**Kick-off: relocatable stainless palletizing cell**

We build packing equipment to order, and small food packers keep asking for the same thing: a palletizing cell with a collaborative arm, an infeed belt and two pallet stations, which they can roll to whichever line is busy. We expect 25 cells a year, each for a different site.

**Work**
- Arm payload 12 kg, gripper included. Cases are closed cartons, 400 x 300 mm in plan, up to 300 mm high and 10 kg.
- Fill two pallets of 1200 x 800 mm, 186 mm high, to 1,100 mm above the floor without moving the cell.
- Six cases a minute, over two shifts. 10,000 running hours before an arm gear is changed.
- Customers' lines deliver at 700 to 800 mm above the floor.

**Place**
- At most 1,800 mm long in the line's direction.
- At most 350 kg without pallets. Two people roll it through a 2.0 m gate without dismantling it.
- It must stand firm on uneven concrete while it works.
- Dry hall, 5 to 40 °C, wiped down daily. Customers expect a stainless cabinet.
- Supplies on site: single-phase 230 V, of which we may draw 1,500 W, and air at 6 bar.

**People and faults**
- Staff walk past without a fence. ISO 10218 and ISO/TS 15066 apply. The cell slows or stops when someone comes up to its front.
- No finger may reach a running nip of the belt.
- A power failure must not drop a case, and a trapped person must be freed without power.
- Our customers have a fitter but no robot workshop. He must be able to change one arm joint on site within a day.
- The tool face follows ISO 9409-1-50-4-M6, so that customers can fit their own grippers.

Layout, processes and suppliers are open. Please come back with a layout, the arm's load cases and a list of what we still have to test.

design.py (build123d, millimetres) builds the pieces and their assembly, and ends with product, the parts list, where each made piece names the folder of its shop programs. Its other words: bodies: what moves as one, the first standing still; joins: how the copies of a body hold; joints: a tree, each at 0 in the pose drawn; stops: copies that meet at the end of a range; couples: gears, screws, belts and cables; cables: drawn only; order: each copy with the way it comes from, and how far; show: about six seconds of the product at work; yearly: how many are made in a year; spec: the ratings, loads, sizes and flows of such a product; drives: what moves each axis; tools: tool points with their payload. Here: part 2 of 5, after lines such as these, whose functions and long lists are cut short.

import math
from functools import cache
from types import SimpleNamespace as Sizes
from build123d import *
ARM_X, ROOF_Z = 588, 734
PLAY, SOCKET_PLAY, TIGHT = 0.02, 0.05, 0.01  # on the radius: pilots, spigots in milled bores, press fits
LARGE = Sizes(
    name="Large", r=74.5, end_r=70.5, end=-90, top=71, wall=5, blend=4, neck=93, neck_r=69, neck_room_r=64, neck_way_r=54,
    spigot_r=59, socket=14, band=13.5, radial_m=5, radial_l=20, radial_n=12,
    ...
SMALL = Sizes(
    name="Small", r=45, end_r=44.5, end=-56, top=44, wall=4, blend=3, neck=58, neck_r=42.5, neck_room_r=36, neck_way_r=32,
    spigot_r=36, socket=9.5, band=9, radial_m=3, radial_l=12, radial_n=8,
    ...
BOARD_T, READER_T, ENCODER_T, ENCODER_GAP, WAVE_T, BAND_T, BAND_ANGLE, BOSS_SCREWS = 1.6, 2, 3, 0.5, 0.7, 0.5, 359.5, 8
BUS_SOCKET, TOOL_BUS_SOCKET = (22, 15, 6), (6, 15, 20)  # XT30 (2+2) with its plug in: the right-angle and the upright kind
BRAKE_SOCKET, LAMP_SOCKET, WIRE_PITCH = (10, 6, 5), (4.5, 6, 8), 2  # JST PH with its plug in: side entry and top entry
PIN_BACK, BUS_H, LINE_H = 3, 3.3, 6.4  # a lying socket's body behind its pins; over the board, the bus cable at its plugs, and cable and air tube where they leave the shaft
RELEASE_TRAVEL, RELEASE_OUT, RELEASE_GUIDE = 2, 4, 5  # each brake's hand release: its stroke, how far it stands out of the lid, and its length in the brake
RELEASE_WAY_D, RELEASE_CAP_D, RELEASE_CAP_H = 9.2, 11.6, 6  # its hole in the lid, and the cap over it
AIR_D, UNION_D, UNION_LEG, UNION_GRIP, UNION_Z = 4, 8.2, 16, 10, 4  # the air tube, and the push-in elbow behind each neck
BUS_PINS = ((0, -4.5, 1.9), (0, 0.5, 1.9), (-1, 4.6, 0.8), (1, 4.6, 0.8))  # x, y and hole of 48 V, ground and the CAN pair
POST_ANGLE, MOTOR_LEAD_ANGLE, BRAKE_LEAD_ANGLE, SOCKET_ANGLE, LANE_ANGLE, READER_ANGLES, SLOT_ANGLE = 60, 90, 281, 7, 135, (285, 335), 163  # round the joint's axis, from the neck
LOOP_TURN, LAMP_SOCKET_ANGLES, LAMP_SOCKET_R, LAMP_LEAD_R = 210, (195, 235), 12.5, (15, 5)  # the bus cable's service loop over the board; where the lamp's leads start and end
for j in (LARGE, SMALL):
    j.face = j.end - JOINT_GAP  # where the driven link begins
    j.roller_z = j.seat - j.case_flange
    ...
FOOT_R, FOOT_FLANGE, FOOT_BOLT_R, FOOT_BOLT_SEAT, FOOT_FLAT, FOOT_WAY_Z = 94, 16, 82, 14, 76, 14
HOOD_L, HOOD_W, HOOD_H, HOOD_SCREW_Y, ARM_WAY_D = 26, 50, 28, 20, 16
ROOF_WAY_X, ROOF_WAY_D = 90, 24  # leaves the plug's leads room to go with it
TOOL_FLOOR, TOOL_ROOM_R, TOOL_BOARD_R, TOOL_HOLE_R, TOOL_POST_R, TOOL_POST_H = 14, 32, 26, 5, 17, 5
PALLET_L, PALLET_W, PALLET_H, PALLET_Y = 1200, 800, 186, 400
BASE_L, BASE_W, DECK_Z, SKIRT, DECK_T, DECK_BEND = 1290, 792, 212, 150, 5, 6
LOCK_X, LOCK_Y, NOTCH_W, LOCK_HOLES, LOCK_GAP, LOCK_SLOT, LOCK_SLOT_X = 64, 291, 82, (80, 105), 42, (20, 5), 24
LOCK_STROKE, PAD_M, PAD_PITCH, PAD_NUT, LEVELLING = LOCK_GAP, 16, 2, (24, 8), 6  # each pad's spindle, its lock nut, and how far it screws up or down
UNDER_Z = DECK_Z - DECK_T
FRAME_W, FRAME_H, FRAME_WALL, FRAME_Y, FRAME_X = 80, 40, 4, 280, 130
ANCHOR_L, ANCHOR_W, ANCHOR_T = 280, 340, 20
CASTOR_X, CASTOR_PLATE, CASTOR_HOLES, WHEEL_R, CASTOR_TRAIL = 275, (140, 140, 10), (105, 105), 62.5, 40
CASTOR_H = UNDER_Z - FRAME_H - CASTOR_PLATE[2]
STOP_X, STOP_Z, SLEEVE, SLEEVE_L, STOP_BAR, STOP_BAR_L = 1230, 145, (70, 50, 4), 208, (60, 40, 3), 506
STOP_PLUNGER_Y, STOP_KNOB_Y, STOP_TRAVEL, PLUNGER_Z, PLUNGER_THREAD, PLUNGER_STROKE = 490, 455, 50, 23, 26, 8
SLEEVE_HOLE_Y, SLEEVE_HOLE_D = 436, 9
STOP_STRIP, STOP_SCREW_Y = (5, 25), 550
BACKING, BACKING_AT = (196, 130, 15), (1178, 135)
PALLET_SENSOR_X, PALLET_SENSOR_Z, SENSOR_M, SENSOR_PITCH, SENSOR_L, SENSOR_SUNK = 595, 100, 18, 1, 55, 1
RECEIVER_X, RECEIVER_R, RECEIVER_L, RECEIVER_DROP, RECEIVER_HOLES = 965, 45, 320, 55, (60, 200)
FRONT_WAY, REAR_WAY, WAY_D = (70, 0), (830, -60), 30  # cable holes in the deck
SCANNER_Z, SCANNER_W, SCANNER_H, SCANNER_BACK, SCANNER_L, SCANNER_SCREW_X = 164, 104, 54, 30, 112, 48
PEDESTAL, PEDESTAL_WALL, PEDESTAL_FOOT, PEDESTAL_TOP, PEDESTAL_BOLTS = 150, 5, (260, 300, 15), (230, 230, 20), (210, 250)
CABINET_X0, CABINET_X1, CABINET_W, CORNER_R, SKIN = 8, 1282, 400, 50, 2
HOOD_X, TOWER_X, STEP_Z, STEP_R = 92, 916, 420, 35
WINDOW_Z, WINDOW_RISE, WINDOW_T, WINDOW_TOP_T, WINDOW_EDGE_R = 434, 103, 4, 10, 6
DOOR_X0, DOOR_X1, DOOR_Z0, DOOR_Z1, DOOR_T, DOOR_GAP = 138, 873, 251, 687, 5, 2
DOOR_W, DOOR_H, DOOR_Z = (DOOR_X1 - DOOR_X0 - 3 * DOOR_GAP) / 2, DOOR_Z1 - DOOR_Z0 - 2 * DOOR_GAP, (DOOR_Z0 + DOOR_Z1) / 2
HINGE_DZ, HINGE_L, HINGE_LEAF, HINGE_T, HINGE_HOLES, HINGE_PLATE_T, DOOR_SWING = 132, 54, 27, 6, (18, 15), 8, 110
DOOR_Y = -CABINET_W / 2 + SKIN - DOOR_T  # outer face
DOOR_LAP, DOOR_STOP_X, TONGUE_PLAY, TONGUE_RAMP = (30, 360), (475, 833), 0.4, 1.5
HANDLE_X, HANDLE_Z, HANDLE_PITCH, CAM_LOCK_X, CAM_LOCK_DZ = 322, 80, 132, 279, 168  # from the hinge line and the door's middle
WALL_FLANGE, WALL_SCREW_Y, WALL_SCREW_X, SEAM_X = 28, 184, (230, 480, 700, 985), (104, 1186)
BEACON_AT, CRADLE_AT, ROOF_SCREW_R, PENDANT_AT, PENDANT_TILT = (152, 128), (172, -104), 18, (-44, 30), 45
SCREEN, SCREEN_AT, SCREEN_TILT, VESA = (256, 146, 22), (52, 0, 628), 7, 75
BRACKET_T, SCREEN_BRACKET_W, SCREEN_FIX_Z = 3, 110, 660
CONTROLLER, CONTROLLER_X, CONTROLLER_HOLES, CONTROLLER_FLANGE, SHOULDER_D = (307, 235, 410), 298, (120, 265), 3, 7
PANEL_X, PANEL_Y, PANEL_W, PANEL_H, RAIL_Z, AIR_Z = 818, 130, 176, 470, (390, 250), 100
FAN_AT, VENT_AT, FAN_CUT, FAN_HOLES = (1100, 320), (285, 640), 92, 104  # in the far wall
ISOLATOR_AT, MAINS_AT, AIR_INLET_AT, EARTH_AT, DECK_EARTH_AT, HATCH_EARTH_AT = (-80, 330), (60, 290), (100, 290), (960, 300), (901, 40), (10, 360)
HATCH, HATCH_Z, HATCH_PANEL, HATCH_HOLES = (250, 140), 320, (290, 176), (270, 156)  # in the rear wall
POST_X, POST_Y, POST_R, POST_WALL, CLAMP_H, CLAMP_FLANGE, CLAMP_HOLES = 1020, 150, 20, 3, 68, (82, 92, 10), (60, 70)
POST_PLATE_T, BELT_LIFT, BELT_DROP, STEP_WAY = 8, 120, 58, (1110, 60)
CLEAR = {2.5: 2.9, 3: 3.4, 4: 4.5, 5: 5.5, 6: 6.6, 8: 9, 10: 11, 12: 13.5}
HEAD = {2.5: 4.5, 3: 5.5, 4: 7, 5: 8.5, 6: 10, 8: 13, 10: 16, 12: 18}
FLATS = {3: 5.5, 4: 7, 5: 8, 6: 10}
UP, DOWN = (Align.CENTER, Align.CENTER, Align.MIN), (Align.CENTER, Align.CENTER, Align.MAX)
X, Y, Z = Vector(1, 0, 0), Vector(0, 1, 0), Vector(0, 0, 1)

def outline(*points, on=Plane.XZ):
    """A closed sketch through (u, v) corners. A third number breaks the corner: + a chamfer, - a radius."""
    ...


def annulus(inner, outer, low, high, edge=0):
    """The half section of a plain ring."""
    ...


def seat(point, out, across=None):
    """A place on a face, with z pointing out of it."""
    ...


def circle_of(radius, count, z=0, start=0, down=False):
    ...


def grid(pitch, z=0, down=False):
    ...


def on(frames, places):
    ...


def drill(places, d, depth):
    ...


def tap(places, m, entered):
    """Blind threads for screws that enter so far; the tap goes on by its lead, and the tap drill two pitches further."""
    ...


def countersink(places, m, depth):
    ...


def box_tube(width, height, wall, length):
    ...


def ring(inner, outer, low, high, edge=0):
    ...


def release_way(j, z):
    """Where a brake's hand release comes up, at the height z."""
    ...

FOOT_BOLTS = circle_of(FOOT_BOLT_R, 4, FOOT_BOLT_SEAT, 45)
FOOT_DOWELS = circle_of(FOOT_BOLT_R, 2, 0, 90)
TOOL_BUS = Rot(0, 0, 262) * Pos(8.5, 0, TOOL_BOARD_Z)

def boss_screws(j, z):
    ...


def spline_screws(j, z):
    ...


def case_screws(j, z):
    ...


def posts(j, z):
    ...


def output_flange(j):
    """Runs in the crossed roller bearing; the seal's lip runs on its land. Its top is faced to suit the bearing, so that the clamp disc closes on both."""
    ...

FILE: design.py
def retainer(j):
    """Clamps the crossed roller bearing's outer ring and holds the lip seal."""
    back, seal, floor = j.roller_z - j.retainer_t, j.seal[1] / 2, j.roller_z - j.seal[2] - 0.5
    hub = [(seal - 3, back, 0.4)] if back < floor else [(seal + 4, back), (seal + 4, floor - 1.5, 0.5), (seal - 3, floor - 1.5)]
    with BuildPart() as part:
        revolve(outline((seal, j.roller_z, 0.5), (j.recess_r - 0.05, j.roller_z, 0.4), (j.recess_r - 0.05, back, 0.4), *hub, (seal - 3, floor), (seal, floor)), Axis.Z)
        drill(case_screws(j, back), CLEAR[j.case_m], j.retainer_t)
        if j.case_sunk:
            drill(case_screws(j, back), HEAD[j.case_m] + 0.5, j.case_sunk)
    return part.part


def lip_seal(j):
    shaft, bore, wide = j.seal[0] / 2, j.seal[1] / 2, j.seal[2]
    with BuildPart() as seal:
        revolve(outline((bore, 0, 0.4), (bore, wide), (bore - 1.2, wide), (bore - 1.2, 1.2), (shaft + 2, 1.2), (shaft + 1, wide - 0.6), (shaft, wide - 0.6), (shaft, wide - 1.2), (shaft + 1, 0)), Axis.Z)
    return seal.part


def gear_case(j):
    """Carries the crossed roller bearing at one end and the circular spline at the other. It is faced to suit the measured outer ring, which stands proud by the nip and is clamped by the retainer."""
    race, low, top, pilot, room = j.roller[1] / 2, j.roller_z + j.nip, j.spline_z + 2.5, j.pilot_r - SOCKET_PLAY, j.teeth_r + 2.2
    with BuildPart() as case:
        revolve(outline((race, low, 0.5), (j.recess_r - 0.2, low, 0.4), (j.recess_r - 0.2, j.seat, 0.4), (pilot, j.seat), (pilot, top, 0.3), (j.spline_r + PLAY, top, 0.3),
                        (j.spline_r + PLAY, j.spline_z), (room, j.spline_z, 0.4), (room, j.roller_z + j.roller[2]), (race, j.roller_z + j.roller[2])), Axis.Z)
        drill(case_screws(j, j.roller_z), CLEAR[j.case_m], j.case_flange)
        tap(spline_screws(j, j.spline_z), j.spline_m, j.spline_l - j.spline_t - 2 * j.plate_t)
    return case.part


def clamp_disc(j):
    """Between flexspline and output flange; it clamps the bearing's inner ring."""
    with BuildPart() as disc:
        revolve(annulus(j.nose_r + PLAY, j.roller[0] / 2 + 3, j.boss_z - j.clamp_t, j.boss_z, 0.3), Axis.Z)
        drill(boss_screws(j, j.boss_z), CLEAR[j.boss_m], j.clamp_t)
    return disc.part


def flexspline(j):
    r, t, top = j.teeth_r - 0.25, 0.8, j.plate_z - 0.5
    with BuildPart() as cup:
        revolve(outline((j.nose_r, j.boss_z), (j.boss_r, j.boss_z), (j.boss_r, j.boss_z + 1), (r - 0.4, j.boss_z + 1, -3), (r - 0.4, j.spline_z - 1), (r, j.spline_z), (r, top), (r - 0.4 - t, top),
                        (r - 0.4 - t, j.boss_z + 1 + t, -2.2), (j.boss_r, j.boss_z + 1 + t), (j.boss_r, j.boss_z + j.boss_t), (j.nose_r, j.boss_z + j.boss_t)), Axis.Z)
        drill(boss_screws(j, j.boss_z + j.boss_t), CLEAR[j.boss_m], j.boss_t)
    return cup.part


def circular_spline(j):
    """Its fine teeth and the flexspline's are drawn as smooth faces"""
    with BuildPart() as spline:
        revolve(annulus(j.teeth_r, j.spline_r, j.spline_z, j.plate_z, 0.5), Axis.Z)
        drill(spline_screws(j, j.plate_z), CLEAR[j.spline_m], j.spline_t)
    return spline.part


def flatted_bore(j, z, depth):
    with BuildSketch(Plane.XY.offset(z), mode=Mode.PRIVATE) as bore:
        Circle(j.shaft_r)
        with Locations((j.shaft_r - j.flat, 0)):
            Rectangle(j.shaft_r, 2 * j.shaft_r, align=(Align.MIN, Align.CENTER), mode=Mode.SUBTRACT)
    extrude(bore.sketch, depth, dir=Z, mode=Mode.SUBTRACT)


def wave_generator(j):
    """Plug and thin ball bearing; its ellipse is drawn round"""
    low, top, r, ball = j.spline_z + 0.3, j.plate_z - 0.5, j.teeth_r - 1.55, 0.14 * j.teeth_r
    with BuildPart() as plug:
        revolve(outline((0, low), (r, low), (r, top), (r - 0.4 * ball, top), (r - 0.4 * ball, top - ball), (r - 1.2 * ball, top - ball), (r - 1.2 * ball, top), (0, top)), Axis.Z)
        with Locations(*circle_of(r - 0.8 * ball, 23, top - 0.7 * ball)):
            Sphere(ball / 2)
        flatted_bore(j, low, top - low)
        revolve(outline((0, top - 0.3), (j.shaft_r, top - 0.3), (j.shaft_r + 0.3, top), (0, top)), Axis.Z, mode=Mode.SUBTRACT)
    return plug.part


def cable_tube(j):
    """Its flange is the flexspline's washer; it lines the hollow shaft and brings the output angle back to the board, where a shoulder sets the magnet ring's gap."""
    seat_z, top, r, end = j.boss_z + j.boss_t, j.ring_z + ENCODER_T, j.tube_r + TIGHT / 2, j.ring_seat_r - PLAY
    with BuildPart() as tube:
        revolve(outline((j.tube_bore_r, j.nose_z, 0.3), (j.nose_r - PLAY, j.nose_z, 0.5), (j.nose_r - PLAY, seat_z), (j.boss_r + 1, seat_z, 0.3), (j.boss_r + 1, seat_z + j.washer_t, 0.3),
                        (r, seat_z + j.washer_t, -1), (r, j.ring_z), (end, j.ring_z), (end, top, 0.2), (j.tube_bore_r, top, 0.3)), Axis.Z)
        drill(boss_screws(j, seat_z + j.washer_t), CLEAR[j.boss_m], j.washer_t)
    return tube.part


def bearing_plate(j):
    """Shuts the gear, centres on the circular spline, and carries the rotor's front bearing."""
    race, top, pilot = j.ball[1] / 2, j.ball_z + j.ball[2], j.stator_r - PLAY
    with BuildPart() as plate:
        revolve(outline((race - 2, j.plate_z), (j.spline_r + PLAY, j.plate_z), (j.spline_r + PLAY, j.plate_z - 2.5, 0.3), (j.pilot_r - 0.1, j.plate_z - 2.5), (j.pilot_r - 0.1, j.motor_z, 0.4),
                        (pilot, j.motor_z), (pilot, j.motor_z + j.motor_pilot, 0.3), (race + 2.5, j.motor_z + j.motor_pilot), (race + 2.5, top, 0.3), (race, top, 0.4), (race, j.ball_z), (race - 2, j.ball_z)), Axis.Z)
        drill(spline_screws(j, j.motor_z), CLEAR[j.spline_m], j.plate_t)
    return plate.part


def motor_case(j):
    """Holds the stator and the rear bearing; brake and board stand on its end."""
    race, outer, shoulder = j.ball[1] / 2, j.stator_r + j.motor_wall, j.stack_z + j.stack
    lip, bore = j.rear_z + j.ball[2] + WAVE_T, j.stator_r + PLAY
    with BuildPart() as case:
        revolve(outline((bore, j.motor_z, 0.5), (j.spline_r, j.motor_z, 0.4), (j.spline_r, j.motor_z + j.plate_t, 0.4), (outer, j.motor_z + j.plate_t), (outer, j.brake_z, 0.6),
                        (race - 2, j.brake_z, 0.3), (race - 2, lip), (race, lip), (race, j.rear_z, 0.4), (bore - 1.2, j.rear_z), (bore - 1.2, shoulder), (bore, shoulder)), Axis.Z)
        drill(spline_screws(j, j.motor_z + j.plate_t), CLEAR[j.spline_m], j.plate_t)
        drill(posts(j, j.brake_z), j.post_m, j.rear_t)
        drill(circle_of(j.post_r, 1, j.brake_z, MOTOR_LEAD_ANGLE), j.lead_d, j.rear_t)
    return case.part


def rotor_shaft(j):
    """Hollow. The wave generator is bonded onto one flatted seat; brake hub and encoder hub slide onto the other."""
    seat_r, journal, collar, rotor = j.shaft_r - PLAY, j.ball[0] / 2 + TIGHT / 2, j.ball[0] / 2 + 1.4, j.rotor_r - PLAY
    front, hub, top = j.ball_z + j.ball[2], j.brake_z + 0.5, j.steady_z - 0.5
    with BuildPart() as shaft:
        revolve(outline((j.shaft_bore_r, j.spline_z + 0.3, 0.3), (seat_r, j.spline_z + 0.3, 0.3), (seat_r, j.plate_z - 0.5), (journal, j.plate_z - 0.5), (journal, front), (collar, front),
                        (collar, j.stack_z - 1.5), (rotor + 1.5, j.stack_z - 1.5), (rotor + 1.5, j.stack_z), (rotor, j.stack_z), (rotor, j.stack_z + j.stack, 0.5), (collar, j.stack_z + j.stack),
                        (collar, j.rear_z), (journal, j.rear_z), (journal, hub), (seat_r, hub), (seat_r, top, 0.3), (j.shaft_bore_r, top, 0.3)), Axis.Z)
        for low, high in ((j.spline_z, j.plate_z - 0.5), (hub, top)):
            with Locations((j.shaft_r - j.flat - PLAY, 0, low)):
                Box(j.shaft_r, 2 * j.shaft_r, high - low, align=(Align.MIN, Align.CENTER, Align.MIN), mode=Mode.SUBTRACT)
    return shaft.part


def stator(j):
    """Laminations and potted windings."""
    low, top, coil = j.stack_z, j.stack_z + j.stack, j.stator_r - 2
    with BuildPart() as part:
        revolve(outline((j.gap_r, low), (j.gap_r + 1, low), (j.gap_r + 1, low - j.turns, -2), (coil, low - j.turns, -2), (coil, low), (j.stator_r, low), (j.stator_r, top, 0.4),
                        (coil, top), (coil, top + j.turns, -2), (j.gap_r + 1, top + j.turns, -2), (j.gap_r + 1, top), (j.gap_r, top)), Axis.Z)
        with BuildSketch(Plane.XY.offset(low)):  # slot openings
            with PolarLocations(j.gap_r, 18):
                Rectangle(1.6, 1.5)
        extrude(amount=j.stack, mode=Mode.SUBTRACT)
    return part.part


def rotor(j):
    with BuildPart() as part:
        revolve(annulus(j.rotor_r, j.gap_r - 0.6, j.stack_z, j.stack_z + j.stack, 0.3), Axis.Z)
        with BuildSketch(Plane.XY.offset(j.stack_z)):  # gaps between the twenty magnets
            with PolarLocations(j.gap_r - 1, 20):
                Rectangle(3, 1)
        extrude(amount=j.stack, mode=Mode.SUBTRACT)
    return part.part


def wave_washer(j):
    """Preloads the rotor's bearings. It is 2 high when free, and drawn flat as it sits"""
    low = j.rear_z + j.ball[2]
    return ring(j.ball[1] / 2 - 1.9, j.ball[1] / 2 - 0.3, low, low + WAVE_T)


def release_seat(j):
    return release_way(j, j.brake_z + j.brake_h)


def make_release_cap():
    """Pressed into the lid over a brake's hand release, and pulled off by hand. It is stiff, so that a knock on it doesn't reach the release. z = 0 bears on the lid."""
    r, bore, outer, roof = RELEASE_WAY_D / 2 + TIGHT, RELEASE_WAY_D / 2 - 0.9, RELEASE_CAP_D / 2, RELEASE_CAP_H - 1.4
    with BuildPart() as cap:
        revolve(outline((bore, -2.2), (r, -2.2, 0.3), (r, 0), (outer, 0), (outer, RELEASE_CAP_H, -1), (0, RELEASE_CAP_H), (0, roof), (bore, roof)), Axis.Z)
    return cap.part


def brake_release(j, face=0):
    """Stands up through the board's slot and out of the lid. With its cap off, a thumb on it lifts the brake without any power while the other hand moves the link; let go, the brake closes again."""
    _, d, head = j.release
    top = (face or j.lid_face) + RELEASE_OUT - j.brake_z - j.brake_h
    with BuildPart() as pin:
        revolve(outline((0, -RELEASE_GUIDE), (d / 2, -RELEASE_GUIDE, 0.3), (d / 2, top - 2), (head / 2, top - 2), (head / 2, top, 0.5), (0, top)), Axis.Z)
    return pin.part


def brake(j):
    """Coil, springs, pressure plates and the lever of the hand release; the board's posts hold its flange down."""
    top = j.brake_z + j.brake_h
    with BuildPart() as body:
        revolve(annulus(j.hub_r + 0.3, j.brake_r, j.brake_z, top, 0.5), Axis.Z)
        drill([release_seat(j)], j.release[1] + 0.1, RELEASE_GUIDE + RELEASE_TRAVEL)
        with BuildSketch(Plane.XY.offset(j.brake_z + j.brake_flange)):
            with PolarLocations(j.post_r + 2 * j.post_m, 3, POST_ANGLE):
                SlotOverall(7 * j.post_m, 3 * j.post_m)
        extrude(amount=j.brake_h, mode=Mode.SUBTRACT)
        with BuildSketch(Plane.XY.offset(j.brake_z)):
            with PolarLocations(j.post_r + j.lead_d, 1, MOTOR_LEAD_ANGLE):
                SlotOverall(3 * j.lead_d + 1, j.lead_d + 1)
        extrude(amount=j.brake_h, mode=Mode.SUBTRACT)
        drill(posts(j, j.brake_z + j.brake_flange), CLEAR[j.post_m], j.brake_flange)
    return body.part


def brake_hub(j):
    low, top = j.brake_z + 0.5, j.brake_z + j.hub_h
    with BuildPart() as hub:
        revolve(annulus(0, j.hub_r, low, top, 0.4), Axis.Z)
        flatted_bore(j, low, top - low)
        revolve(outline((0, low), (j.shaft_r + 0.3, low), (j.shaft_r, low + 0.3), (0, low + 0.3)), Axis.Z, mode=Mode.SUBTRACT)
    return hub.part


def encoder_hub(j):
    """Carries the motor's magnet ring, and the ball bearing that steadies the cable tube. It slides on by hand, the flat drives it, and a film of silicone adhesive keeps it there.
    That lets go under a puller at half of what the rotor's bearings may bear, and frees brake and motor."""
    low, flange, lip = j.brake_z + j.hub_h, j.brake_z + j.brake_h + 1.5, j.ring_z + ENCODER_T - 1
    bore, race, (inner, step, outer) = j.shaft_r - j.flat, j.steady[1] / 2, j.ring_r
    with BuildPart() as hub:
        revolve(outline((bore, low, j.flat + 0.3), (j.hub_r - 0.3, low, 0.4), (j.hub_r - 0.3, flange), (outer, flange, 0.3), (outer, j.ring_z), (step - PLAY, j.ring_z), (step - PLAY, lip, 0.3),
                        (inner + 0.3, lip), (inner + 0.3, j.ring_z - 0.3), (race, j.ring_z - 0.3, 0.3), (race, j.steady_z), (bore, j.steady_z)), Axis.Z)
        flatted_bore(j, low, j.steady_z - low)
    return hub.part


def motor_encoder(j):
    return ring(*j.ring_r[1:], j.ring_z, j.ring_z + ENCODER_T, 0.3)


def output_encoder(j):
    """Slid up to the tube's shoulder and bonded there; a puller on the tube's end takes it off."""
    return ring(j.ring_seat_r, j.ring_r[0], j.ring_z, j.ring_z + ENCODER_T, 0.1)


def v_ring(j):
    """Stretched onto the cable tube; its lip runs on the wave generator, and keeps the gear's grease out of the hollow shaft."""
    r, h, lip, z = j.tube_r - 0.2, j.v_ring_h, j.shaft_r + 0.4, j.spline_z + 0.5
    with BuildPart() as seal:
        revolve(outline((r, z - h), (r + 0.3 * h, z - h), (r + 0.45 * h, z - 0.5 * h), (r + 0.25 * h, z - 0.5 * h), (lip + 0.8, z - 0.5), (lip, z), (r, z - 0.35 * h)), Axis.Z)
    return seal.part


def board_grommet(j):
    """Split, in the board's centre hole; it holds bus cable and air tube off the turning end of the cable tube."""
    return grommet(2 * j.tube_r, BOARD_T, j.tube_r - j.tube_bore_r + 0.2, 1)


def board_post(m, height, stud):
    with BuildPart() as post:
        with BuildSketch():
            RegularPolygon(FLATS[m] / 2, 6, major_radius=False, rotation=30)
        extrude(amount=height)
        Cylinder(m / 2, stud, align=DOWN)
        drill([Pos(0, 0, height)], m, min(2 * m, height - 0.4))
    return post.part


def round_board(r, hole_r, screws, m, sockets):
    with BuildPart() as board:
        Cylinder(r, BOARD_T, align=UP)
        drill([Pos(0, 0, BOARD_T)], 2 * hole_r, BOARD_T)
        drill(screws, m + 0.2 + 0.1 * (m > 3), BOARD_T)
        for x, y, d in BUS_PINS:
            drill([Pos(*tuple(place.position)[:2], BOARD_T) for place in on(sockets, [Pos(x, y)])], d, BOARD_T)
    return board.part


def driver_board(j):
    """The slot lets it off the bus cable and the air tube, which stay in the joint. The flat lets the cable from the neck, and its plug, up past the rim."""
    disc = round_board(j.board_r, j.tube_r, posts(j, BOARD_T), j.post_m, bus_sockets(j))
    with BuildPart() as board:
        add(disc)
        drill([Pos(*tuple(pin.position)[:2], BOARD_T) for pin in on([motor_socket(j)], [Pos(0, k * j.phase_pitch) for k in (-1, 0, 1)])], j.phase_hole, BOARD_T)
        with Locations(Rot(0, 0, SLOT_ANGLE)):
            Box(2 * j.board_r, j.slot, BOARD_T, align=(Align.MIN, Align.CENTER, Align.MIN), mode=Mode.SUBTRACT)
        with Locations(Rot(0, 0, SOCKET_ANGLE + 45) * Pos(j.rim_flat, 0)):
            Box(j.board_r, 2 * j.board_r, BOARD_T, align=(Align.MIN, Align.CENTER, Align.MIN), mode=Mode.SUBTRACT)
    return board.part


def make_tool_board():
    return round_board(TOOL_BOARD_R, TOOL_HOLE_R, circle_of(TOOL_POST_R, 3, BOARD_T), 3, [TOOL_BUS])


def make_encoder_reader():
    with BuildPart() as chip:
        Box(5, 5, READER_T, align=DOWN)
    return chip.part


def upright_socket(size):
    """A keyed board socket with its plug in, from above."""
    x, y, key = size[0] / 2, size[1] / 2, size[0] / 3
    with BuildPart() as part:
        extrude(outline((-x, -y), (x, -y, key), (x, y, key), (-x, y), on=Plane.XY), size[2], dir=Z)
    return part.part


def lying_socket(size):
    """A keyed right-angle board socket with its plug in. Its pins stand at the origin, and the leads leave toward +x."""
    long, wide, high = size
    with BuildPart() as part:
        extrude(outline((-wide / 2, 0), (wide / 2, 0), (wide / 2, high, high / 3), (-wide / 2, high), on=Plane.YZ.offset(-PIN_BACK)), long, dir=X)
        with Locations((0.7 * long - PIN_BACK, 0, high / 2)):  # the plug's grips
            with GridLocations(0, wide, 1, 2):
                Box(0.3 * long, 1, high, mode=Mode.SUBTRACT)
    return part.part


def readers(j):
    """Under the board: over the output's ring and over the motor's."""
    return [Rot(0, 0, angle) * Pos(r - 2, 0, j.board_z) for angle, r in zip(READER_ANGLES, j.ring_r[::2])]


def on_board(j, angle):
    """Every plug lies on the board's top, where it is in the open once the lid is off."""
    return Rot(0, 0, angle) * Pos(0, 0, j.board_top)


def bend_r(d):
    return 3.2 * d


def on_loop(j, turn):
    """A place on the service loop of the cable from the tube, x along the cable."""
    x, y = j.lanes[0]
    return on_board(j, LANE_ANGLE) * Pos(x + bend_r(j.bus_d), y + j.loop_r) * Rot(0, 0, turn) * Pos(0, -j.loop_r)


def bus_sockets(j):
    """For the cable from the tube and for the one from the neck."""
    reach = BUS_SOCKET[0] - PIN_BACK
    return [on_loop(j, LOOP_TURN) * Pos(reach + 1, 0) * Rot(0, 0, 180), on_board(j, SOCKET_ANGLE) * Pos(j.socket_r, j.aside - bend_r(j.bus_d) - reach - 0.5) * Rot(0, 0, 90)]


def lamp_sockets():
    """For the status light and its button, on the last joint's board."""
    return [on_board(SMALL, angle) * Pos(LAMP_SOCKET_R, 0) for angle in LAMP_SOCKET_ANGLES]


def motor_socket(j):
    return on_board(j, LANE_ANGLE) * Pos(*j.motor_at) * Rot(0, 0, -90)


def brake_socket(j):
    return on_board(j, BRAKE_LEAD_ANGLE) * Pos(j.board_r - BRAKE_SOCKET[0] + PIN_BACK - 3, 0)


def air_union(j):
    """Where the air tube comes down beside the motor, x toward the neck's mouth."""
    corner = (Rot(0, 0, LANE_ANGLE) * Pos(-j.board_r - 4.3, j.lanes[1][1], UNION_Z)).position
    return seat(corner, Z, air_mouth(j) - corner)


def air_mouth(j):
    return Vector(j.neck - j.socket + 2, -7, UNION_Z)


def make_air_union():
    """Push-in elbow that parts the air line at each joint; a finger reaches it through the neck."""
    with BuildPart() as union:
        with BuildLine():
            FilletPolyline((0, 0, UNION_LEG), (0, 0, 0), (UNION_LEG, 0, 0), radius=5)
        with BuildSketch(Plane.XY.offset(UNION_LEG)):
            Circle(UNION_D / 2)
            Circle(1.5, mode=Mode.SUBTRACT)
        sweep()
        drill([seat(leg * UNION_LEG, leg) for leg in (X, Z)], AIR_D + 0.2, UNION_GRIP)
    return union.part


def o_ring(inner, d):
    with BuildPart() as cord:
        Torus(inner + d / 2, d / 2)
    return cord.part


def make_large_output_flange():
    return output_flange(LARGE)


def make_small_output_flange():
    return output_flange(SMALL)


def make_large_retainer():
    return retainer(LARGE)


def make_small_retainer():
    return retainer(SMALL)


def make_large_gear_case():
    return gear_case(LARGE)


def make_small_gear_case():
    return gear_case(SMALL)


def make_large_clamp_disc():
    return clamp_disc(LARGE)


def make_small_clamp_disc():
    return clamp_disc(SMALL)


def make_large_cable_tube():
    return cable_tube(LARGE)


def make_small_cable_tube():
    return cable_tube(SMALL)


def make_large_bearing_plate():
    return bearing_plate(LARGE)


def make_small_bearing_plate():
    return bearing_plate(SMALL)


def make_large_motor_case():
    return motor_case(LARGE)


def make_small_motor_case():
    return motor_case(SMALL)


def make_large_rotor_shaft():
    return rotor_shaft(LARGE)


def make_small_rotor_shaft():
    return rotor_shaft(SMALL)


def make_large_encoder_hub():
    return encoder_hub(LARGE)


def make_small_encoder_hub():
    return encoder_hub(SMALL)


def make_large_driver_board():
    return driver_board(LARGE)


def make_small_driver_board():
    return driver_board(SMALL)


# ================================================================ base
def make_pallet():
    """Euro pallet: five deck boards on three cross boards, nine blocks and three runners; 186 high."""
    board, wide, narrow, corner = 22, 145, 100, 25
    with BuildPart() as pallet:
        with BuildSketch():
            with GridLocations(0, PALLET_W - narrow, 1, 2):
                Rectangle(PALLET_L, narrow)
            Rectangle(PALLET_L, wide)
        extrude(amount=PALLET_H - 2 * board)
        with Locations((0, 0, board)):
            with GridLocations((PALLET_L - narrow - 10) / 2, 0, 2, 1):
                Box((PALLET_L - narrow - 10) / 2 - narrow - 10, PALLET_W, PALLET_H, align=UP, mode=Mode.SUBTRACT)
        with Locations((0, 0, PALLET_H - 2 * board)):
            with GridLocations((PALLET_L - narrow - 10) / 2, 0, 3, 1):
                Box(narrow + 10, PALLET_W, board, align=UP)
        with BuildSketch(Plane.XY.offset(PALLET_H - board)):
            with GridLocations(0, (PALLET_W - wide) / 2, 1, 3):
                Rectangle(PALLET_L, wide)
            with GridLocations(0, (PALLET_W - wide) / 2, 1, 2):
                Rectangle(PALLET_L, narrow)
        extrude(amount=board)
        with BuildSketch() as plan:
            Rectangle(PALLET_L, PALLET_W)
            chamfer(plan.vertices(), corner)
        extrude(amount=PALLET_H, mode=Mode.INTERSECT)
    return pallet.part


LOCKS = [Pos(x, y, UNDER_Z) * Rot(0, 0, a) for x, a in ((LOCK_X, 0), (BASE_L - LOCK_X, 180)) for y in (-LOCK_Y, LOCK_Y)]
LOCK_SCREWS = on(LOCKS, grid(LOCK_HOLES, DECK_T))
WALL_SCREWS = [Pos(x, y, DECK_Z) for x in WALL_SCREW_X for y in (-WALL_SCREW_Y, WALL_SCREW_Y)]
PEDESTAL_SCREWS = on([Pos(ARM_X, 0, DECK_Z)], grid(PEDESTAL_BOLTS))
CONTROLLER_SCREWS = on([Pos(CONTROLLER_X, 0, DECK_Z)], grid(CONTROLLER_HOLES))
RECEIVER = Pos(RECEIVER_X, 0, UNDER_Z)
RECEIVER_SCREWS = on([RECEIVER], grid(RECEIVER_HOLES, DECK_T))
PANEL_FEET = [Pos(x, 26, 0) for x in (0, 70)]
PANEL_AT = Pos(PANEL_X, PANEL_Y, DECK_Z)
SCANNER_FIX = [seat((0, y, SCANNER_Z), -X) for y in (-32, 32)]
PALLET_SENSORS = [seat((PALLET_SENSOR_X, s * BASE_W / 2, PALLET_SENSOR_Z), s * Y) for s in (-1, 1)]


def channel(width, depth, t, r, plane):
    """The section of a sheet bent to a U: its web's outer face on v = 0, its legs toward -v."""
    half = width / 2
    return outline((-half, -depth), (-half, 0, -r - t), (half, 0, -r - t), (half, -depth), (half - t, -depth), (half - t, -t, -r), (t - half, -t, -r), (t - half, -depth), on=plane)


def make_deck():
    """A tray, upside down, with closed corners; the end skirts are notched for the floor locks' pedals."""
    zone = DECK_T + DECK_BEND
    with BuildPart() as deck:
        extrude(channel(BASE_W, SKIRT, DECK_T, DECK_BEND, Plane.YZ.shift_origin((0, 0, DECK_Z)).offset(BASE_L / 2)), BASE_L / 2 - zone - 3, both=True)
        extrude(channel(BASE_L, SKIRT, DECK_T, DECK_BEND, Plane.XZ.shift_origin((BASE_L / 2, 0, DECK_Z))), BASE_W / 2 - zone - 3, both=True)
        with Locations((BASE_L / 2, 0, DECK_Z - SKIRT)):  # the skirts run on into the corners
            with GridLocations(BASE_L - DECK_T, 0, 2, 1):
                Box(DECK_T, BASE_W - 2 * DECK_T - 1, SKIRT - zone - 3, align=UP)
            with GridLocations(0, BASE_W - DECK_T, 1, 2):
                Box(BASE_L - 2 * DECK_T, DECK_T, SKIRT - zone - 3, align=UP)
        with BuildSketch(Plane.XY.offset(UNDER_Z)):
            with Locations(*[(lock * Pos(LOCK_SLOT_X, 0, -UNDER_Z)).position for lock in LOCKS]):
                SlotOverall(*LOCK_SLOT, rotation=90)
        extrude(amount=DECK_T, mode=Mode.SUBTRACT)
        with Locations(*LOCKS):
            with Locations((zone - LOCK_X + 1, 0, DECK_T)):
                Box(zone + 2, NOTCH_W, SKIRT, align=(Align.MAX, Align.CENTER, Align.MAX), mode=Mode.SUBTRACT)
        countersink(LOCK_SCREWS, 5, DECK_T)
        drill(RECEIVER_SCREWS + [Pos(*DECK_EARTH_AT, DECK_Z)], CLEAR[6], DECK_T)
        drill(WALL_SCREWS + [Pos(POST_X, y, DECK_Z) for y in (-POST_Y, POST_Y)], 6, DECK_T)
        drill(CONTROLLER_SCREWS + on([PANEL_AT], PANEL_FEET) + SCANNER_FIX, 5, DECK_T)
        drill(PEDESTAL_SCREWS, CLEAR[12], DECK_T)
        drill([Pos(*way, DECK_Z) for way in (FRONT_WAY, REAR_WAY)], WAY_D, DECK_T)
        drill(PALLET_SENSORS, SENSOR_M, DECK_T)
        drill([seat((0, 0, SCANNER_Z), -X)], ARM_WAY_D, DECK_T)
    return deck.part


FRAME_SPAN = 2 * FRAME_Y - FRAME_W
CROSS_TUBE_X = (FRAME_X + FRAME_W / 2, ARM_X - (ANCHOR_L + FRAME_W) / 2, ARM_X + (ANCHOR_L + FRAME_W) / 2, BASE_L - FRAME_X - FRAME_W / 2)


def make_frame_rail():
    """Welded under the deck, on each side. It is"""
    return box_tube(FRAME_W, FRAME_H, FRAME_WALL, BASE_L - 2 * FRAME_X)


def make_cross_tube():
    """Between the frame rails. It is"""
    return box_tube(FRAME_W, FRAME_H, FRAME_WALL, FRAME_SPAN)


def make_outrigger():
    """Carries the last cross tube on to a pallet stop's backing plate. It is"""
    return box_tube(FRAME_W, FRAME_H, FRAME_WALL, BASE_W / 2 - DECK_T - BACKING[2] - FRAME_Y - FRAME_W / 2)


def make_backing_plate():
    """Welded behind the skirt, where a pallet's knock on the stop comes in. It is"""
    with BuildPart() as plate:
        with BuildSketch():
            RectangleRounded(*BACKING[:2], 5)
        extrude(amount=BACKING[2])
    return plate.part


def make_anchor_plate():
    """Lies under the deck between the cross tubes and takes the pedestal's bolts. It is"""
    with BuildPart() as plate:
        with BuildSketch():
            RectangleRounded(ANCHOR_L, ANCHOR_W, 10)
        extrude(amount=-ANCHOR_T)
        drill(grid(PEDESTAL_BOLTS), 12, ANCHOR_T)
    return plate.part

def make_castor_plate():
    """Welded under a frame rail. It is"""
    with BuildPart() as plate:
        with BuildSketch():
            RectangleRounded(*CASTOR_PLATE[:2], 10)
        extrude(amount=CASTOR_PLATE[2])
        drill(grid(CASTOR_HOLES, CASTOR_PLATE[2]), 10, CASTOR_PLATE[2])
    return plate.part


def make_castor_top():
    with BuildPart() as top:
        with BuildSketch():
            RectangleRounded(CASTOR_HOLES[0] + 28, CASTOR_HOLES[1] + 28, 12)
        extrude(amount=-5)
        revolve(outline((0, -5), (38, -5), (38, -11), (10, -11), (10, -17.4), (16, -17.4), (16, -21), (0, -21)), Axis.Z)
        drill(grid(CASTOR_HOLES), CLEAR[10], 5)
    return top.part


CASTOR_AXLE = seat((CASTOR_TRAIL, 0, WHEEL_R - CASTOR_H), Y)


def make_castor_fork():
    low = WHEEL_R - CASTOR_H
    with BuildPart() as fork:
        extrude(outline((-38, -11.1), (38, -11.1), (CASTOR_TRAIL + 16, low - 14, -12), (CASTOR_TRAIL - 14, low - 14, -12), (-38, -28)), 28, both=True)
        with Locations((0, 0, -17.3)):
            Box(200, 48, CASTOR_H, align=DOWN, mode=Mode.SUBTRACT)
        drill([Pos(0, 0, 0)], 20.2, 20)
        with Locations(CASTOR_AXLE):
            Cylinder(6, 62)
    return fork.part


def make_castor_wheel():
    with BuildPart() as wheel:
        revolve(outline((6.05, -23.8), (16, -23.8), (20, -6), (46, -6), (50, -20), (WHEEL_R, -20, -6), (WHEEL_R, 20, -6), (50, 20), (46, 6), (20, 6), (16, 23.8), (6.05, 23.8)), Axis.Z)
    return wheel.part


LOCK_PAD_Z, PAD_H, PAD_ENTERED = LOCK_GAP - UNDER_Z, 24, 28
RAM_Z = LOCK_PAD_Z + PAD_H + LEVELLING + PAD_NUT[1]


def make_floor_lock():
    """Plate, barrel and release pedal; z = 0 lies against the deck's underside, the pedals point to -x."""
    with BuildPart() as lock:
        with BuildSketch():
            RectangleRounded(LOCK_HOLES[0] + 20, LOCK_HOLES[1] + 20, 8)
        extrude(amount=-8)
        revolve(outline((13.1, -8), (22, -8), (22, -92, 2), (13.1, -92)), Axis.Z)
        extrude(outline((-16, -8), (-16, -50), (-62, -30), (-70, -6), (-92, -6), (-92, 2, -2), (-66, 2), (-56, -8)), 21, both=True)
        drill(grid(LOCK_HOLES), 5, 8)
    return lock.part


def make_floor_lock_foot():
    """Ram with the ribbed pedal that treads it down; the toggle goes past centre, and the ram then stands solid."""
    with BuildPart() as foot:
        extrude(outline((14, -92), (14, -104), (-20, -104), (-84, -26), (-148, -4), (-148, 4, -2), (-108, 4), (-102, -10), (-76, -16), (-14, -92)), 27, both=True)
        with Locations((-42, 0, -41)):
            Box(114, 46, 102, mode=Mode.SUBTRACT)
        with Locations((-128, 0, 4)):
            with GridLocations(9, 0, 4, 1):
                Box(3, 44, 3)
        revolve(annulus(0, 13, RAM_Z, -10), Axis.Z)
        drill([seat((0, 0, RAM_Z), -Z)], PAD_M, PAD_ENTERED + 2 * LEVELLING)
    return foot.part


def make_floor_lock_pad():
    """A steel foot with a thin non-slip face, on a spindle that is set and locked so that the pedal just unloads the castors."""
    z, top = LOCK_PAD_Z, RAM_Z + PAD_ENTERED
    with BuildPart() as pad:
        revolve(outline((0, z), (42, z, 2), (42, z + 12, -5), (22, z + 16), (22, z + PAD_H, 3), (PAD_M / 2, z + PAD_H), (PAD_M / 2, top, 1), (0, top)), Axis.Z)
    return pad.part


def make_air_receiver():
    """Hangs under the deck by two saddles.  It is"""
    half = RECEIVER_L / 2
    with BuildPart() as vessel:
        revolve(outline((0, -half), (RECEIVER_R, -half, -30), (RECEIVER_R, half, -30), (0, half), on=Plane.XY.offset(-RECEIVER_DROP)), Axis((0, 0, -RECEIVER_DROP), Y))
        with GridLocations(0, RECEIVER_HOLES[1], 1, 2):
            Box(RECEIVER_HOLES[0] + 20, 24, 8, align=DOWN)
            Box(RECEIVER_R, 24, RECEIVER_DROP, align=DOWN)
        with Locations(seat((0, REAR_WAY[1], -RECEIVER_DROP), -X)):
            Cylinder(7, RECEIVER_R + 15, align=UP)
        drill(grid(RECEIVER_HOLES), 6, 8)
    return vessel.part


SLEEVES = [seat((STOP_X, s * BASE_W / 2, STOP_Z), s * Y, -s * X) for s in (-1, 1)]  # x across, y up, z outward
PLUNGER_SEAT = seat((0, SLEEVE[1] / 2, STOP_PLUNGER_Y - BASE_W / 2), Y)
STOP_SCREW = seat((0, -SLEEVE[1] / 2, STOP_SCREW_Y - BASE_W / 2), -Y)
KNOB_SEATS = [seat((s * SLEEVE[0] / 2, 0, STOP_KNOB_Y - BASE_W / 2), s * X) for s in (1, -1)]


def make_stop_sleeve():
    tube = box_tube(*SLEEVE, SLEEVE_L)
    with BuildPart() as sleeve:
        add(tube)
        drill([PLUNGER_SEAT], 17, SLEEVE[2])
        drill(KNOB_SEATS, CLEAR[8], SLEEVE[2])
        drill([Pos(0, 0, SLEEVE_HOLE_Y - STOP_PLUNGER_Y) * PLUNGER_SEAT], SLEEVE_HOLE_D, SLEEVE[2])
        drill([STOP_SCREW], 6, SLEEVE[2])
    return sleeve.part


def make_stop_bar():
    """A screw in the sleeve's underside runs in its slot, and ends its travel at the second index hole. The slot is"""
    tube = box_tube(*STOP_BAR, STOP_BAR_L)
    with BuildPart() as bar:
        add(tube)
        drill([Pos(0, 0, -k * STOP_TRAVEL) * PLUNGER_SEAT for k in (0, 1)], 8.5, 10)
        with BuildSketch(Plane.XZ.offset(STOP_BAR[1] / 2)):
            with Locations((0, STOP_SCREW.position.Z + 0.5 - STOP_TRAVEL / 2)):
                SlotCenterToCenter(STOP_TRAVEL, 7, rotation=90)
        extrude(amount=-STOP_BAR[2], mode=Mode.SUBTRACT)
    return bar.part


def make_stop_strip():
    """Welded on the bar's free length, flush with the sleeve, so that a pallet seats square. It is"""
    with BuildPart() as strip:
        Box(*STOP_STRIP, STOP_BAR_L - SLEEVE_L - 4, align=UP)
    return strip.part


def make_stop_cap():
    with BuildPart() as cap:
        with BuildSketch():
            RectangleRounded(*STOP_BAR[:2], 2 * STOP_BAR[2])
        extrude(amount=3)
        with BuildSketch():
            RectangleRounded(STOP_BAR[0] - 2 * STOP_BAR[2], STOP_BAR[1] - 2 * STOP_BAR[2], STOP_BAR[2])
        extrude(amount=-12)
    return cap.part


def make_plunger_body():
    """The underside of its hexagon is z = 0."""
    with BuildPart() as body:
        revolve(annulus(0, 8, -PLUNGER_THREAD, 0), Axis.Z)
        with BuildSketch():
            RegularPolygon(9.5, 6, major_radius=False)
        extrude(amount=8)
        drill([Pos(0, 0, 8)], 8.06, PLUNGER_THREAD + 8)
    return body.part


def make_plunger_knob():
    tip = -PLUNGER_THREAD - PLUNGER_STROKE
    with BuildPart() as knob:
        revolve(outline((0, tip), (4, tip, 0.6), (4, 8), (9.5, 8), (9.5, 21), (15.5, 27), (15.5, 37, -5), (0, 37)), Axis.Z)
    return knob.part


def make_stop_knob():
    """Star knob; its stud's tip is z = 0."""
    with BuildPart() as knob:
        revolve(outline((0, 0), (4, 0, 0.6), (4, 14), (9, 14), (9, 28), (20, 32), (20, 42, -4), (0, 42)), Axis.Z)
        drill(circle_of(24, 6, 42), 14, 16)
    return knob.part


def make_pallet_sensor():
    """Screwed into the skirt until its lens lies behind the face that pallets slide along. It is"""
    return ring(0, SENSOR_M / 2, -SENSOR_L, 0, 0.5)


SCANNER_SCREWS = [seat((-SCANNER_SCREW_X, s * SCANNER_W / 2, z), s * Y) for s in (-1, 1) for z in (-12, 12)]
SCANNER_HEAD_X = SCANNER_BACK + 68


def make_scanner_bracket():
    """In the frame of the skirt's face at the scanner's height."""
    t, wide = BRACKET_T, SCANNER_W + 2 * BRACKET_T
    with BuildPart() as bracket:
        extrude(channel(wide, SCANNER_SCREW_X + 12, t, t, Plane((0, 0, -3), x_dir=Y, z_dir=-Z)), SCANNER_H / 2 - 5, both=True)
        extrude(outline((0, 0), (0, SCANNER_H / 2, -2 * t), (-SCANNER_BACK + 1, SCANNER_H / 2), (-SCANNER_BACK + 1, SCANNER_H / 2 - t), (-t, SCANNER_H / 2 - t, -t), (-t, 0)), SCANNER_W / 2 - t - 2, both=True)
        drill([seat((-t, p.position.Y, 0), -X) for p in SCANNER_FIX], CLEAR[5], t)
        drill([seat((-t, 0, 0), -X)], ARM_WAY_D + 6, t)
        drill([p * Pos(0, 0, t) for p in SCANNER_SCREWS], CLEAR[5], t)
    return bracket.part


def make_scanner_body():
    front, half = -SCANNER_BACK - SCANNER_L, SCANNER_W / 2
    with BuildPart() as body:
        extrude(outline((-SCANNER_BACK, -half), (-SCANNER_BACK, half), (front, half, -18), (front, -half, -18), on=Plane.XY), SCANNER_H / 2, both=True)
        with Locations(*[(-SCANNER_SCREW_X - 19, s * half, -3) for s in (-1, 1)]):
            Box(12, 12, SCANNER_H - 6)
        with Locations((front, 0, 2)):
            Box(2, 36, 20, mode=Mode.SUBTRACT)
        drill(SCANNER_SCREWS, 5, 8)
    return body.part


def make_scanner_head():
    """Window cone and cap on a plate with four screws."""
    with BuildPart() as head:
        with BuildSketch():
            RectangleRounded(SCANNER_W - 10, SCANNER_W - 10, 28)
        extrude(amount=5)
        revolve(outline((0, 5), (45, 5), (36, 14), (42, 44), (45, 44), (45, 50), (44, 50), (44, 51), (45, 51), (45, 60, -4), (0, 63)), Axis.Z)
        with Locations(*circle_of(50, 4, 5, 45)):
            Cylinder(2.5, 1.5, align=UP)
    return head.part


def make_scanner_display():
    with BuildPart() as display:
        Box(1.5, 36, 20, align=(Align.MAX, Align.CENTER, Align.CENTER))
    return display.part


def make_pedestal_foot():
    """Bolted through the deck to the anchor plate. It is"""
    with BuildPart() as plate:
        with BuildSketch():
            RectangleRounded(*PEDESTAL_FOOT[:2], 15)
            Circle(30, mode=Mode.SUBTRACT)
        extrude(amount=PEDESTAL_FOOT[2])
        drill(grid(PEDESTAL_BOLTS, PEDESTAL_FOOT[2]), CLEAR[12], PEDESTAL_FOOT[2])
    return plate.part


def make_pedestal_tube():
    """Carries the arm, so that the cabinet bears no load. It is"""
    return box_tube(PEDESTAL, PEDESTAL, PEDESTAL_WALL, ROOF_Z - SKIN - PEDESTAL_TOP[2] - DECK_Z - PEDESTAL_FOOT[2])


def make_pedestal_top():
    """Its top face is z = 0. It is"""
    t = PEDESTAL_TOP[2]
    with BuildPart() as plate:
        with BuildSketch():
            RectangleRounded(*PEDESTAL_TOP[:2], 15)
        extrude(amount=-t)
        drill(on([Pos(0, 0, -FOOT_BOLT_SEAT)], FOOT_BOLTS), 10, t)
        drill(FOOT_DOWELS, 8 - 2 * TIGHT, t)
        drill([Pos(-ROOF_WAY_X, 0, 0)], ROOF_WAY_D, t)
    return plate.part


# ================================================================ cabinet
HALF_W = CABINET_W / 2


def wall_plan(t, z, x1):
    """The plan of the cabinet's front, t thick, as far back as x1."""
    inner = t - CORNER_R
    return outline((x1, HALF_W), (CABINET_X0, HALF_W, -CORNER_R), (CABINET_X0, -HALF_W, -CORNER_R), (x1, -HALF_W),
                   (x1, t - HALF_W), (CABINET_X0 + t, t - HALF_W, inner), (CABINET_X0 + t, HALF_W - t, inner), (x1, HALF_W - t), on=Plane.XY.offset(z))


@cache
def window_opening():
    """All above the window's lower edge, which climbs round the front corner and on to the bulkhead."""
    slope, centre, high = WINDOW_RISE / (HOOD_X - CABINET_X0), Vector(CABINET_X0 + CORNER_R, CORNER_R - HALF_W), ROOF_Z - WINDOW_Z + 5
    turns = [math.radians(a) for a in range(0, 91, 15)]
    edge = lambda r: Edge.make_spline([centre + Vector(-r * math.cos(a), -r * math.sin(a), WINDOW_Z + slope * CORNER_R * (1 - math.cos(a))) for a in turns], parameters=turns)
    corner = Solid.extrude(Face.make_surface_from_curves(edge(CORNER_R - 8), edge(CORNER_R + 4)), Z * high)
    with BuildPart() as room:
        add(corner)
        with Locations((CABINET_X0 - 4, centre.Y, WINDOW_Z)):
            Box(12, -centre.Y, high, align=Align.MIN)
        extrude(outline((centre.X, WINDOW_Z + slope * CORNER_R), (HOOD_X, WINDOW_Z + WINDOW_RISE), (HOOD_X, ROOF_Z + 5), (centre.X, ROOF_Z + 5), on=Plane.XZ.offset(HALF_W - 2)), 6, both=True)
        mirror(about=Plane.XZ)
    return room.part


def wall_features(side):
    """Cuts a wall down for the step, and folds its foot flange in; side is -1 at the doors."""
    x0, x1, y = SEAM_X[0] + 16, SEAM_X[1] - 16, lambda inward: side * (HALF_W - inward)
    extrude(outline((TOWER_X, ROOF_Z + 1), (TOWER_X, STEP_Z, -STEP_R), (CABINET_X1 + 1, STEP_Z), (CABINET_X1 + 1, ROOF_Z + 1)), CABINET_W, both=True, mode=Mode.SUBTRACT)
    with Locations(((x0 + x1) / 2, y(0), DECK_Z)):
        Box(x1 - x0 + 2 * SKIN, 3 * SKIN, 3 * SKIN, align=UP, mode=Mode.SUBTRACT)
    extrude(outline((y(0), DECK_Z + 3 * SKIN), (y(0), DECK_Z, -2 * SKIN), (y(WALL_FLANGE), DECK_Z), (y(WALL_FLANGE), DECK_Z + SKIN),
                    (y(SKIN), DECK_Z + SKIN, -SKIN), (y(SKIN), DECK_Z + 3 * SKIN), on=Plane.YZ.offset(x0)), x1 - x0, dir=X)
    drill([p * Pos(0, 0, SKIN) for p in WALL_SCREWS], CLEAR[6], SKIN)


DOORS = [Pos(DOOR_X0 + DOOR_GAP / 2, DOOR_Y - HINGE_T, DOOR_Z), Pos(DOOR_X1 - DOOR_GAP / 2, DOOR_Y - HINGE_T, DOOR_Z) * Rot(0, 180, 0)]  # hinge lines: x over the door, y inward
HINGES = [Pos(0, 0, z) for z in (-HINGE_DZ, HINGE_DZ)]
DOOR_LEAF_SCREWS, WALL_LEAF_SCREWS = ([seat((s * HINGE_HOLES[0], 0, k * HINGE_HOLES[1]), -Y) for k in (-1, 1)] for s in (1, -1))
HATCH_AT = seat((CABINET_X1, 0, HATCH_Z), X, Y)
REAR_WALL = lambda y, z: seat((CABINET_X1 + SKIN, y, z), X, Y)  # on the service panel
FAR_WALL = lambda x, z: seat((x, HALF_W, z), Y, X)


def make_cabinet_shell():
    opening = window_opening()
    with BuildPart() as shell:
        with BuildSketch(Plane.XY.offset(DECK_Z)):
            with Locations(((CABINET_X0 + CABINET_X1) / 2, 0)):
                RectangleRounded(CABINET_X1 - CABINET_X0, CABINET_W, CORNER_R)
                RectangleRounded(CABINET_X1 - CABINET_X0 - 2 * SKIN, CABINET_W - 2 * SKIN, CORNER_R - SKIN, mode=Mode.SUBTRACT)
            with Locations((sum(SEAM_X) / 2, HALF_W)):
                Rectangle(SEAM_X[1] - SEAM_X[0], 4 * SKIN, mode=Mode.SUBTRACT)
        extrude(amount=ROOF_Z - DECK_Z)
        add(opening, mode=Mode.SUBTRACT)
        wall_features(-1)
        with BuildSketch(Plane.XZ.offset(HALF_W)):
            with Locations(((DOOR_X0 + DOOR_X1) / 2, DOOR_Z)):
                RectangleRounded(DOOR_X1 - DOOR_X0, DOOR_Z1 - DOOR_Z0, 2)
        extrude(amount=-SKIN, mode=Mode.SUBTRACT)
        drill(on(on(DOORS, HINGES), WALL_LEAF_SCREWS), CLEAR[5], HINGE_T + DOOR_T)
        with BuildSketch(Plane(HATCH_AT)):
            RectangleRounded(*HATCH, 10)
        extrude(amount=-SKIN, mode=Mode.SUBTRACT)
        drill(on([HATCH_AT], grid(HATCH_HOLES)), CLEAR[6], SKIN)
    return shell.part


def make_service_panel():
    """Shuts the room under the step. Isolator, mains gland and air inlet come out with it, and behind it a hand reaches the fan and the earth stud. It is"""
    with BuildPart() as panel:
        with BuildSketch():
            RectangleRounded(*HATCH_PANEL, 8)
        extrude(amount=SKIN)
        drill(grid(HATCH_HOLES, SKIN), CLEAR[6], SKIN)
        for (y, z), d in ((ISOLATOR_AT, 22.5), (MAINS_AT, 20.5), (AIR_INLET_AT, 16.5), (HATCH_EARTH_AT, CLEAR[6])):
            drill([Pos(y, z - HATCH_Z, SKIN)], d, SKIN)
    return panel.part


def make_far_wall():
    """Plain, with the fan, the air filter and the earth stud"""
    with BuildPart() as wall:
        with Locations((SEAM_X[0], HALF_W - SKIN, DECK_Z)):
            Box(SEAM_X[1] - SEAM_X[0], SKIN, ROOF_Z - DECK_Z, align=Align.MIN)
        wall_features(1)
        for place in (FAR_WALL(*FAN_AT), FAR_WALL(*VENT_AT)):
            drill([place], FAN_CUT, SKIN)
            drill(on([place], grid((FAN_HOLES, FAN_HOLES))), CLEAR[4], SKIN)
        drill([FAR_WALL(*EARTH_AT)], CLEAR[6], SKIN)
    return wall.part


BEACON, CRADLE, ARM_BASE = Pos(*BEACON_AT, ROOF_Z), Pos(*CRADLE_AT, ROOF_Z), Pos(ARM_X, 0, ROOF_Z)
BEACON_SCREWS, CRADLE_SCREWS = circle_of(ROOF_SCREW_R, 2, 0, down=True), circle_of(ROOF_SCREW_R, 2, 0, 90, down=True)
POSTS = [Pos(POST_X, y, STEP_Z) for y in (-POST_Y, POST_Y)]


def make_roof():
    """One strip: roof, back of the tall part and top of the step."""
    t, inner = SKIN, HALF_W - SKIN
    with BuildPart() as roof:
        extrude(outline((HOOD_X, ROOF_Z), (TOWER_X, ROOF_Z, -2 * t), (TOWER_X, STEP_Z, -STEP_R), (CABINET_X1, STEP_Z), (CABINET_X1, STEP_Z - t),
                        (TOWER_X - t, STEP_Z - t, -STEP_R - t), (TOWER_X - t, ROOF_Z - t, -t), (HOOD_X, ROOF_Z - t)), inner, both=True)
        extrude(outline((0, -inner), (CABINET_X1 - t, -inner, t - CORNER_R), (CABINET_X1 - t, inner, t - CORNER_R), (0, inner), on=Plane.XY), ROOF_Z, dir=Z, mode=Mode.INTERSECT)
        drill(on([ARM_BASE * Pos(0, 0, -FOOT_BOLT_SEAT)], FOOT_BOLTS), 12, t)
        drill(on([ARM_BASE], FOOT_DOWELS) + on(POSTS, grid(CLAMP_HOLES)), CLEAR[8], t)
        drill([ARM_BASE * Pos(-ROOF_WAY_X, 0, 0)], ROOF_WAY_D, t)
        drill([Pos(*STEP_WAY, STEP_Z)], ARM_WAY_D, t)
        drill([BEACON, CRADLE], 14, t)
        drill([p * Pos(0, 0, t) for p in on([BEACON], BEACON_SCREWS) + on([CRADLE], CRADLE_SCREWS)], CLEAR[4], t)
        drill(POSTS, 2 * POST_R + 2, t)
    return roof.part


SCREEN_FIX = [seat((HOOD_X + SKIN, y, SCREEN_FIX_Z), X) for y in (-40, 40)]
WINDOW_SCREWS = [seat((HOOD_X + SKIN, y, ROOF_Z - 6), X) for y in (-150, 0, 150)]  # from inside, into the window's top
SCREEN_WAY = seat((HOOD_X + SKIN, 0, SCREEN_AT[2] - 12), X)


def make_bulkhead():
    """The wall behind the screen and the sill under it; two lips back the window's ends."""
    t, inner, lip_z = SKIN, HALF_W - SKIN, WINDOW_Z + WINDOW_RISE + 10
    with BuildPart() as wall:
        extrude(outline((HOOD_X, ROOF_Z - t), (HOOD_X, WINDOW_Z, -t), (CABINET_X0, WINDOW_Z), (CABINET_X0, WINDOW_Z - t), (HOOD_X + t, WINDOW_Z - t, -2 * t), (HOOD_X + t, ROOF_Z - t)), inner, both=True)
        extrude(outline((CABINET_X0 + t, -inner, t - CORNER_R), (2 * HOOD_X, -inner), (2 * HOOD_X, inner), (CABINET_X0 + t, inner, t - CORNER_R), on=Plane.XY), ROOF_Z, dir=Z, mode=Mode.INTERSECT)
        with Locations(*[(HOOD_X, s * HALF_W, lip_z - t) for s in (-1, 1)]):
            Box(4 * t, 2 * WINDOW_T + 6 * t, ROOF_Z, align=UP, mode=Mode.SUBTRACT)
        extrude(channel(CABINET_W - 2 * WINDOW_T, 20, t, t, Plane((HOOD_X + t, 0, lip_z), x_dir=Y, z_dir=-Z)), ROOF_Z - WINDOW_TOP_T - lip_z, dir=Z)
        drill(SCREEN_FIX, CLEAR[6], t)
        drill(WINDOW_SCREWS, CLEAR[3], t)
        drill([SCREEN_WAY], ARM_WAY_D, t)
    return wall.part


def make_window():
    plan, opening = wall_plan(WINDOW_T, WINDOW_Z, HOOD_X), window_opening()
    with BuildPart() as window:
        extrude(plan, ROOF_Z - WINDOW_TOP_T - WINDOW_Z, dir=Z)
        add(opening, mode=Mode.INTERSECT)
    return window.part


def make_window_top():
    with BuildPart() as top:
        extrude(outline((CABINET_X0, -HALF_W, -CORNER_R), (HOOD_X, -HALF_W), (HOOD_X, HALF_W), (CABINET_X0, HALF_W, -CORNER_R), on=Plane.XY), WINDOW_TOP_T, dir=Z)
        fillet([e for e in top.edges().group_by(Axis.Z)[-1] if e.center().X < HOOD_X - 1], WINDOW_EDGE_R)
        tap(on([Pos(-SKIN, 0, WINDOW_TOP_T - ROOF_Z)], WINDOW_SCREWS), 3, 8)
    return top.part


def make_door_stop():
    """Welded behind the frame, above and below the doors."""
    with BuildPart() as strip:
        with BuildSketch():
            RectangleRounded(DOOR_STOP_X[1] - DOOR_STOP_X[0], 26, 3)
        extrude(amount=SKIN)
    return strip.part


def make_hinge_plate():
    """Welded behind the door's frame."""
    with BuildPart() as plate:
        with BuildSketch():
            RectangleRounded(24, HINGE_L, 3)
        extrude(amount=-HINGE_PLATE_T)
        drill([Pos(0, k * HINGE_HOLES[1], 0) for k in (-1, 1)], 5, HINGE_PLATE_T)
    return plate.part


def make_post_plate():
    """Under the step."""
    with BuildPart() as plate:
        with BuildSketch():
            RectangleRounded(CLAMP_FLANGE[0] + 20, CABINET_W - 2 * SKIN, 3)
        extrude(amount=-POST_PLATE_T)
        posts = [Pos(0, y, 0) for y in (-POST_Y, POST_Y)]
        drill(posts, 2 * POST_R + 2, POST_PLATE_T)
        drill(on(posts, grid(CLAMP_HOLES)), 8, POST_PLATE_T)
    return plate.part


HANDLES = [Pos(HANDLE_X, HINGE_T, z) for z in (HANDLE_Z, -HANDLE_Z)]  # on the front and on the rear door
HANDLE_SCREWS = [seat((0, 0, k * HANDLE_PITCH / 2), Y) for k in (-1, 1)]
CAM_LOCKS = [seat((CAM_LOCK_X, HINGE_T, k * CAM_LOCK_DZ), -Y, k * Z) for k in (-1, 1)]


def door(handle, locks):
    with BuildPart() as leaf:
        with BuildSketch(Plane.XZ.offset(-HINGE_T)):
            with Locations((DOOR_GAP / 2 + DOOR_W / 2, 0)):
                RectangleRounded(DOOR_W, DOOR_H, 2)
        extrude(amount=-DOOR_T)
        drill(on(HINGES, DOOR_LEAF_SCREWS), CLEAR[5], HINGE_T + DOOR_T)
        drill([handle * p * Pos(0, 0, DOOR_T) for p in HANDLE_SCREWS], CLEAR[6], DOOR_T)
        for place in locks:
            with BuildSketch(Plane(place)):  # cam lock cut-out, 19 with flats of 16
                Circle(9.6)
                Rectangle(20, 16.2, mode=Mode.INTERSECT)
            extrude(amount=-DOOR_T, mode=Mode.SUBTRACT)
    return leaf.part


def make_front_door():
    return door(HANDLES[0], [])


def make_rear_door():
    return door(HANDLES[1], CAM_LOCKS)


def make_door_lap():
    """Bonded behind the front door's edge."""
    with BuildPart() as strip:
        with BuildSketch():
            RectangleRounded(*DOOR_LAP, 3)
        extrude(amount=DOOR_T)
    return strip.part


def make_hinge_wall_leaf():
    """With the pin, and a lug that ends the door's swing."""
    stop = Vector(1, 0).rotate(Axis.Z, -DOOR_SWING) * 11
    with BuildPart() as leaf:
        extrude(outline((0, 0), (stop.X, stop.Y), (-11, 0), (-HINGE_LEAF, 0), (-HINGE_LEAF, HINGE_T + DOOR_T - SKIN), (-1, HINGE_T + DOOR_T - SKIN), (-1, 0), on=Plane.XY), HINGE_L / 2, both=True)
        Cylinder(HINGE_T - 0.2, HINGE_L)
        Cylinder(HINGE_T + 0.2, HINGE_L / 2 + 0.2, mode=Mode.SUBTRACT)
        Cylinder(2.5, HINGE_L)
        countersink(WALL_LEAF_SCREWS, 5, HINGE_T + DOOR_T)
    return leaf.part
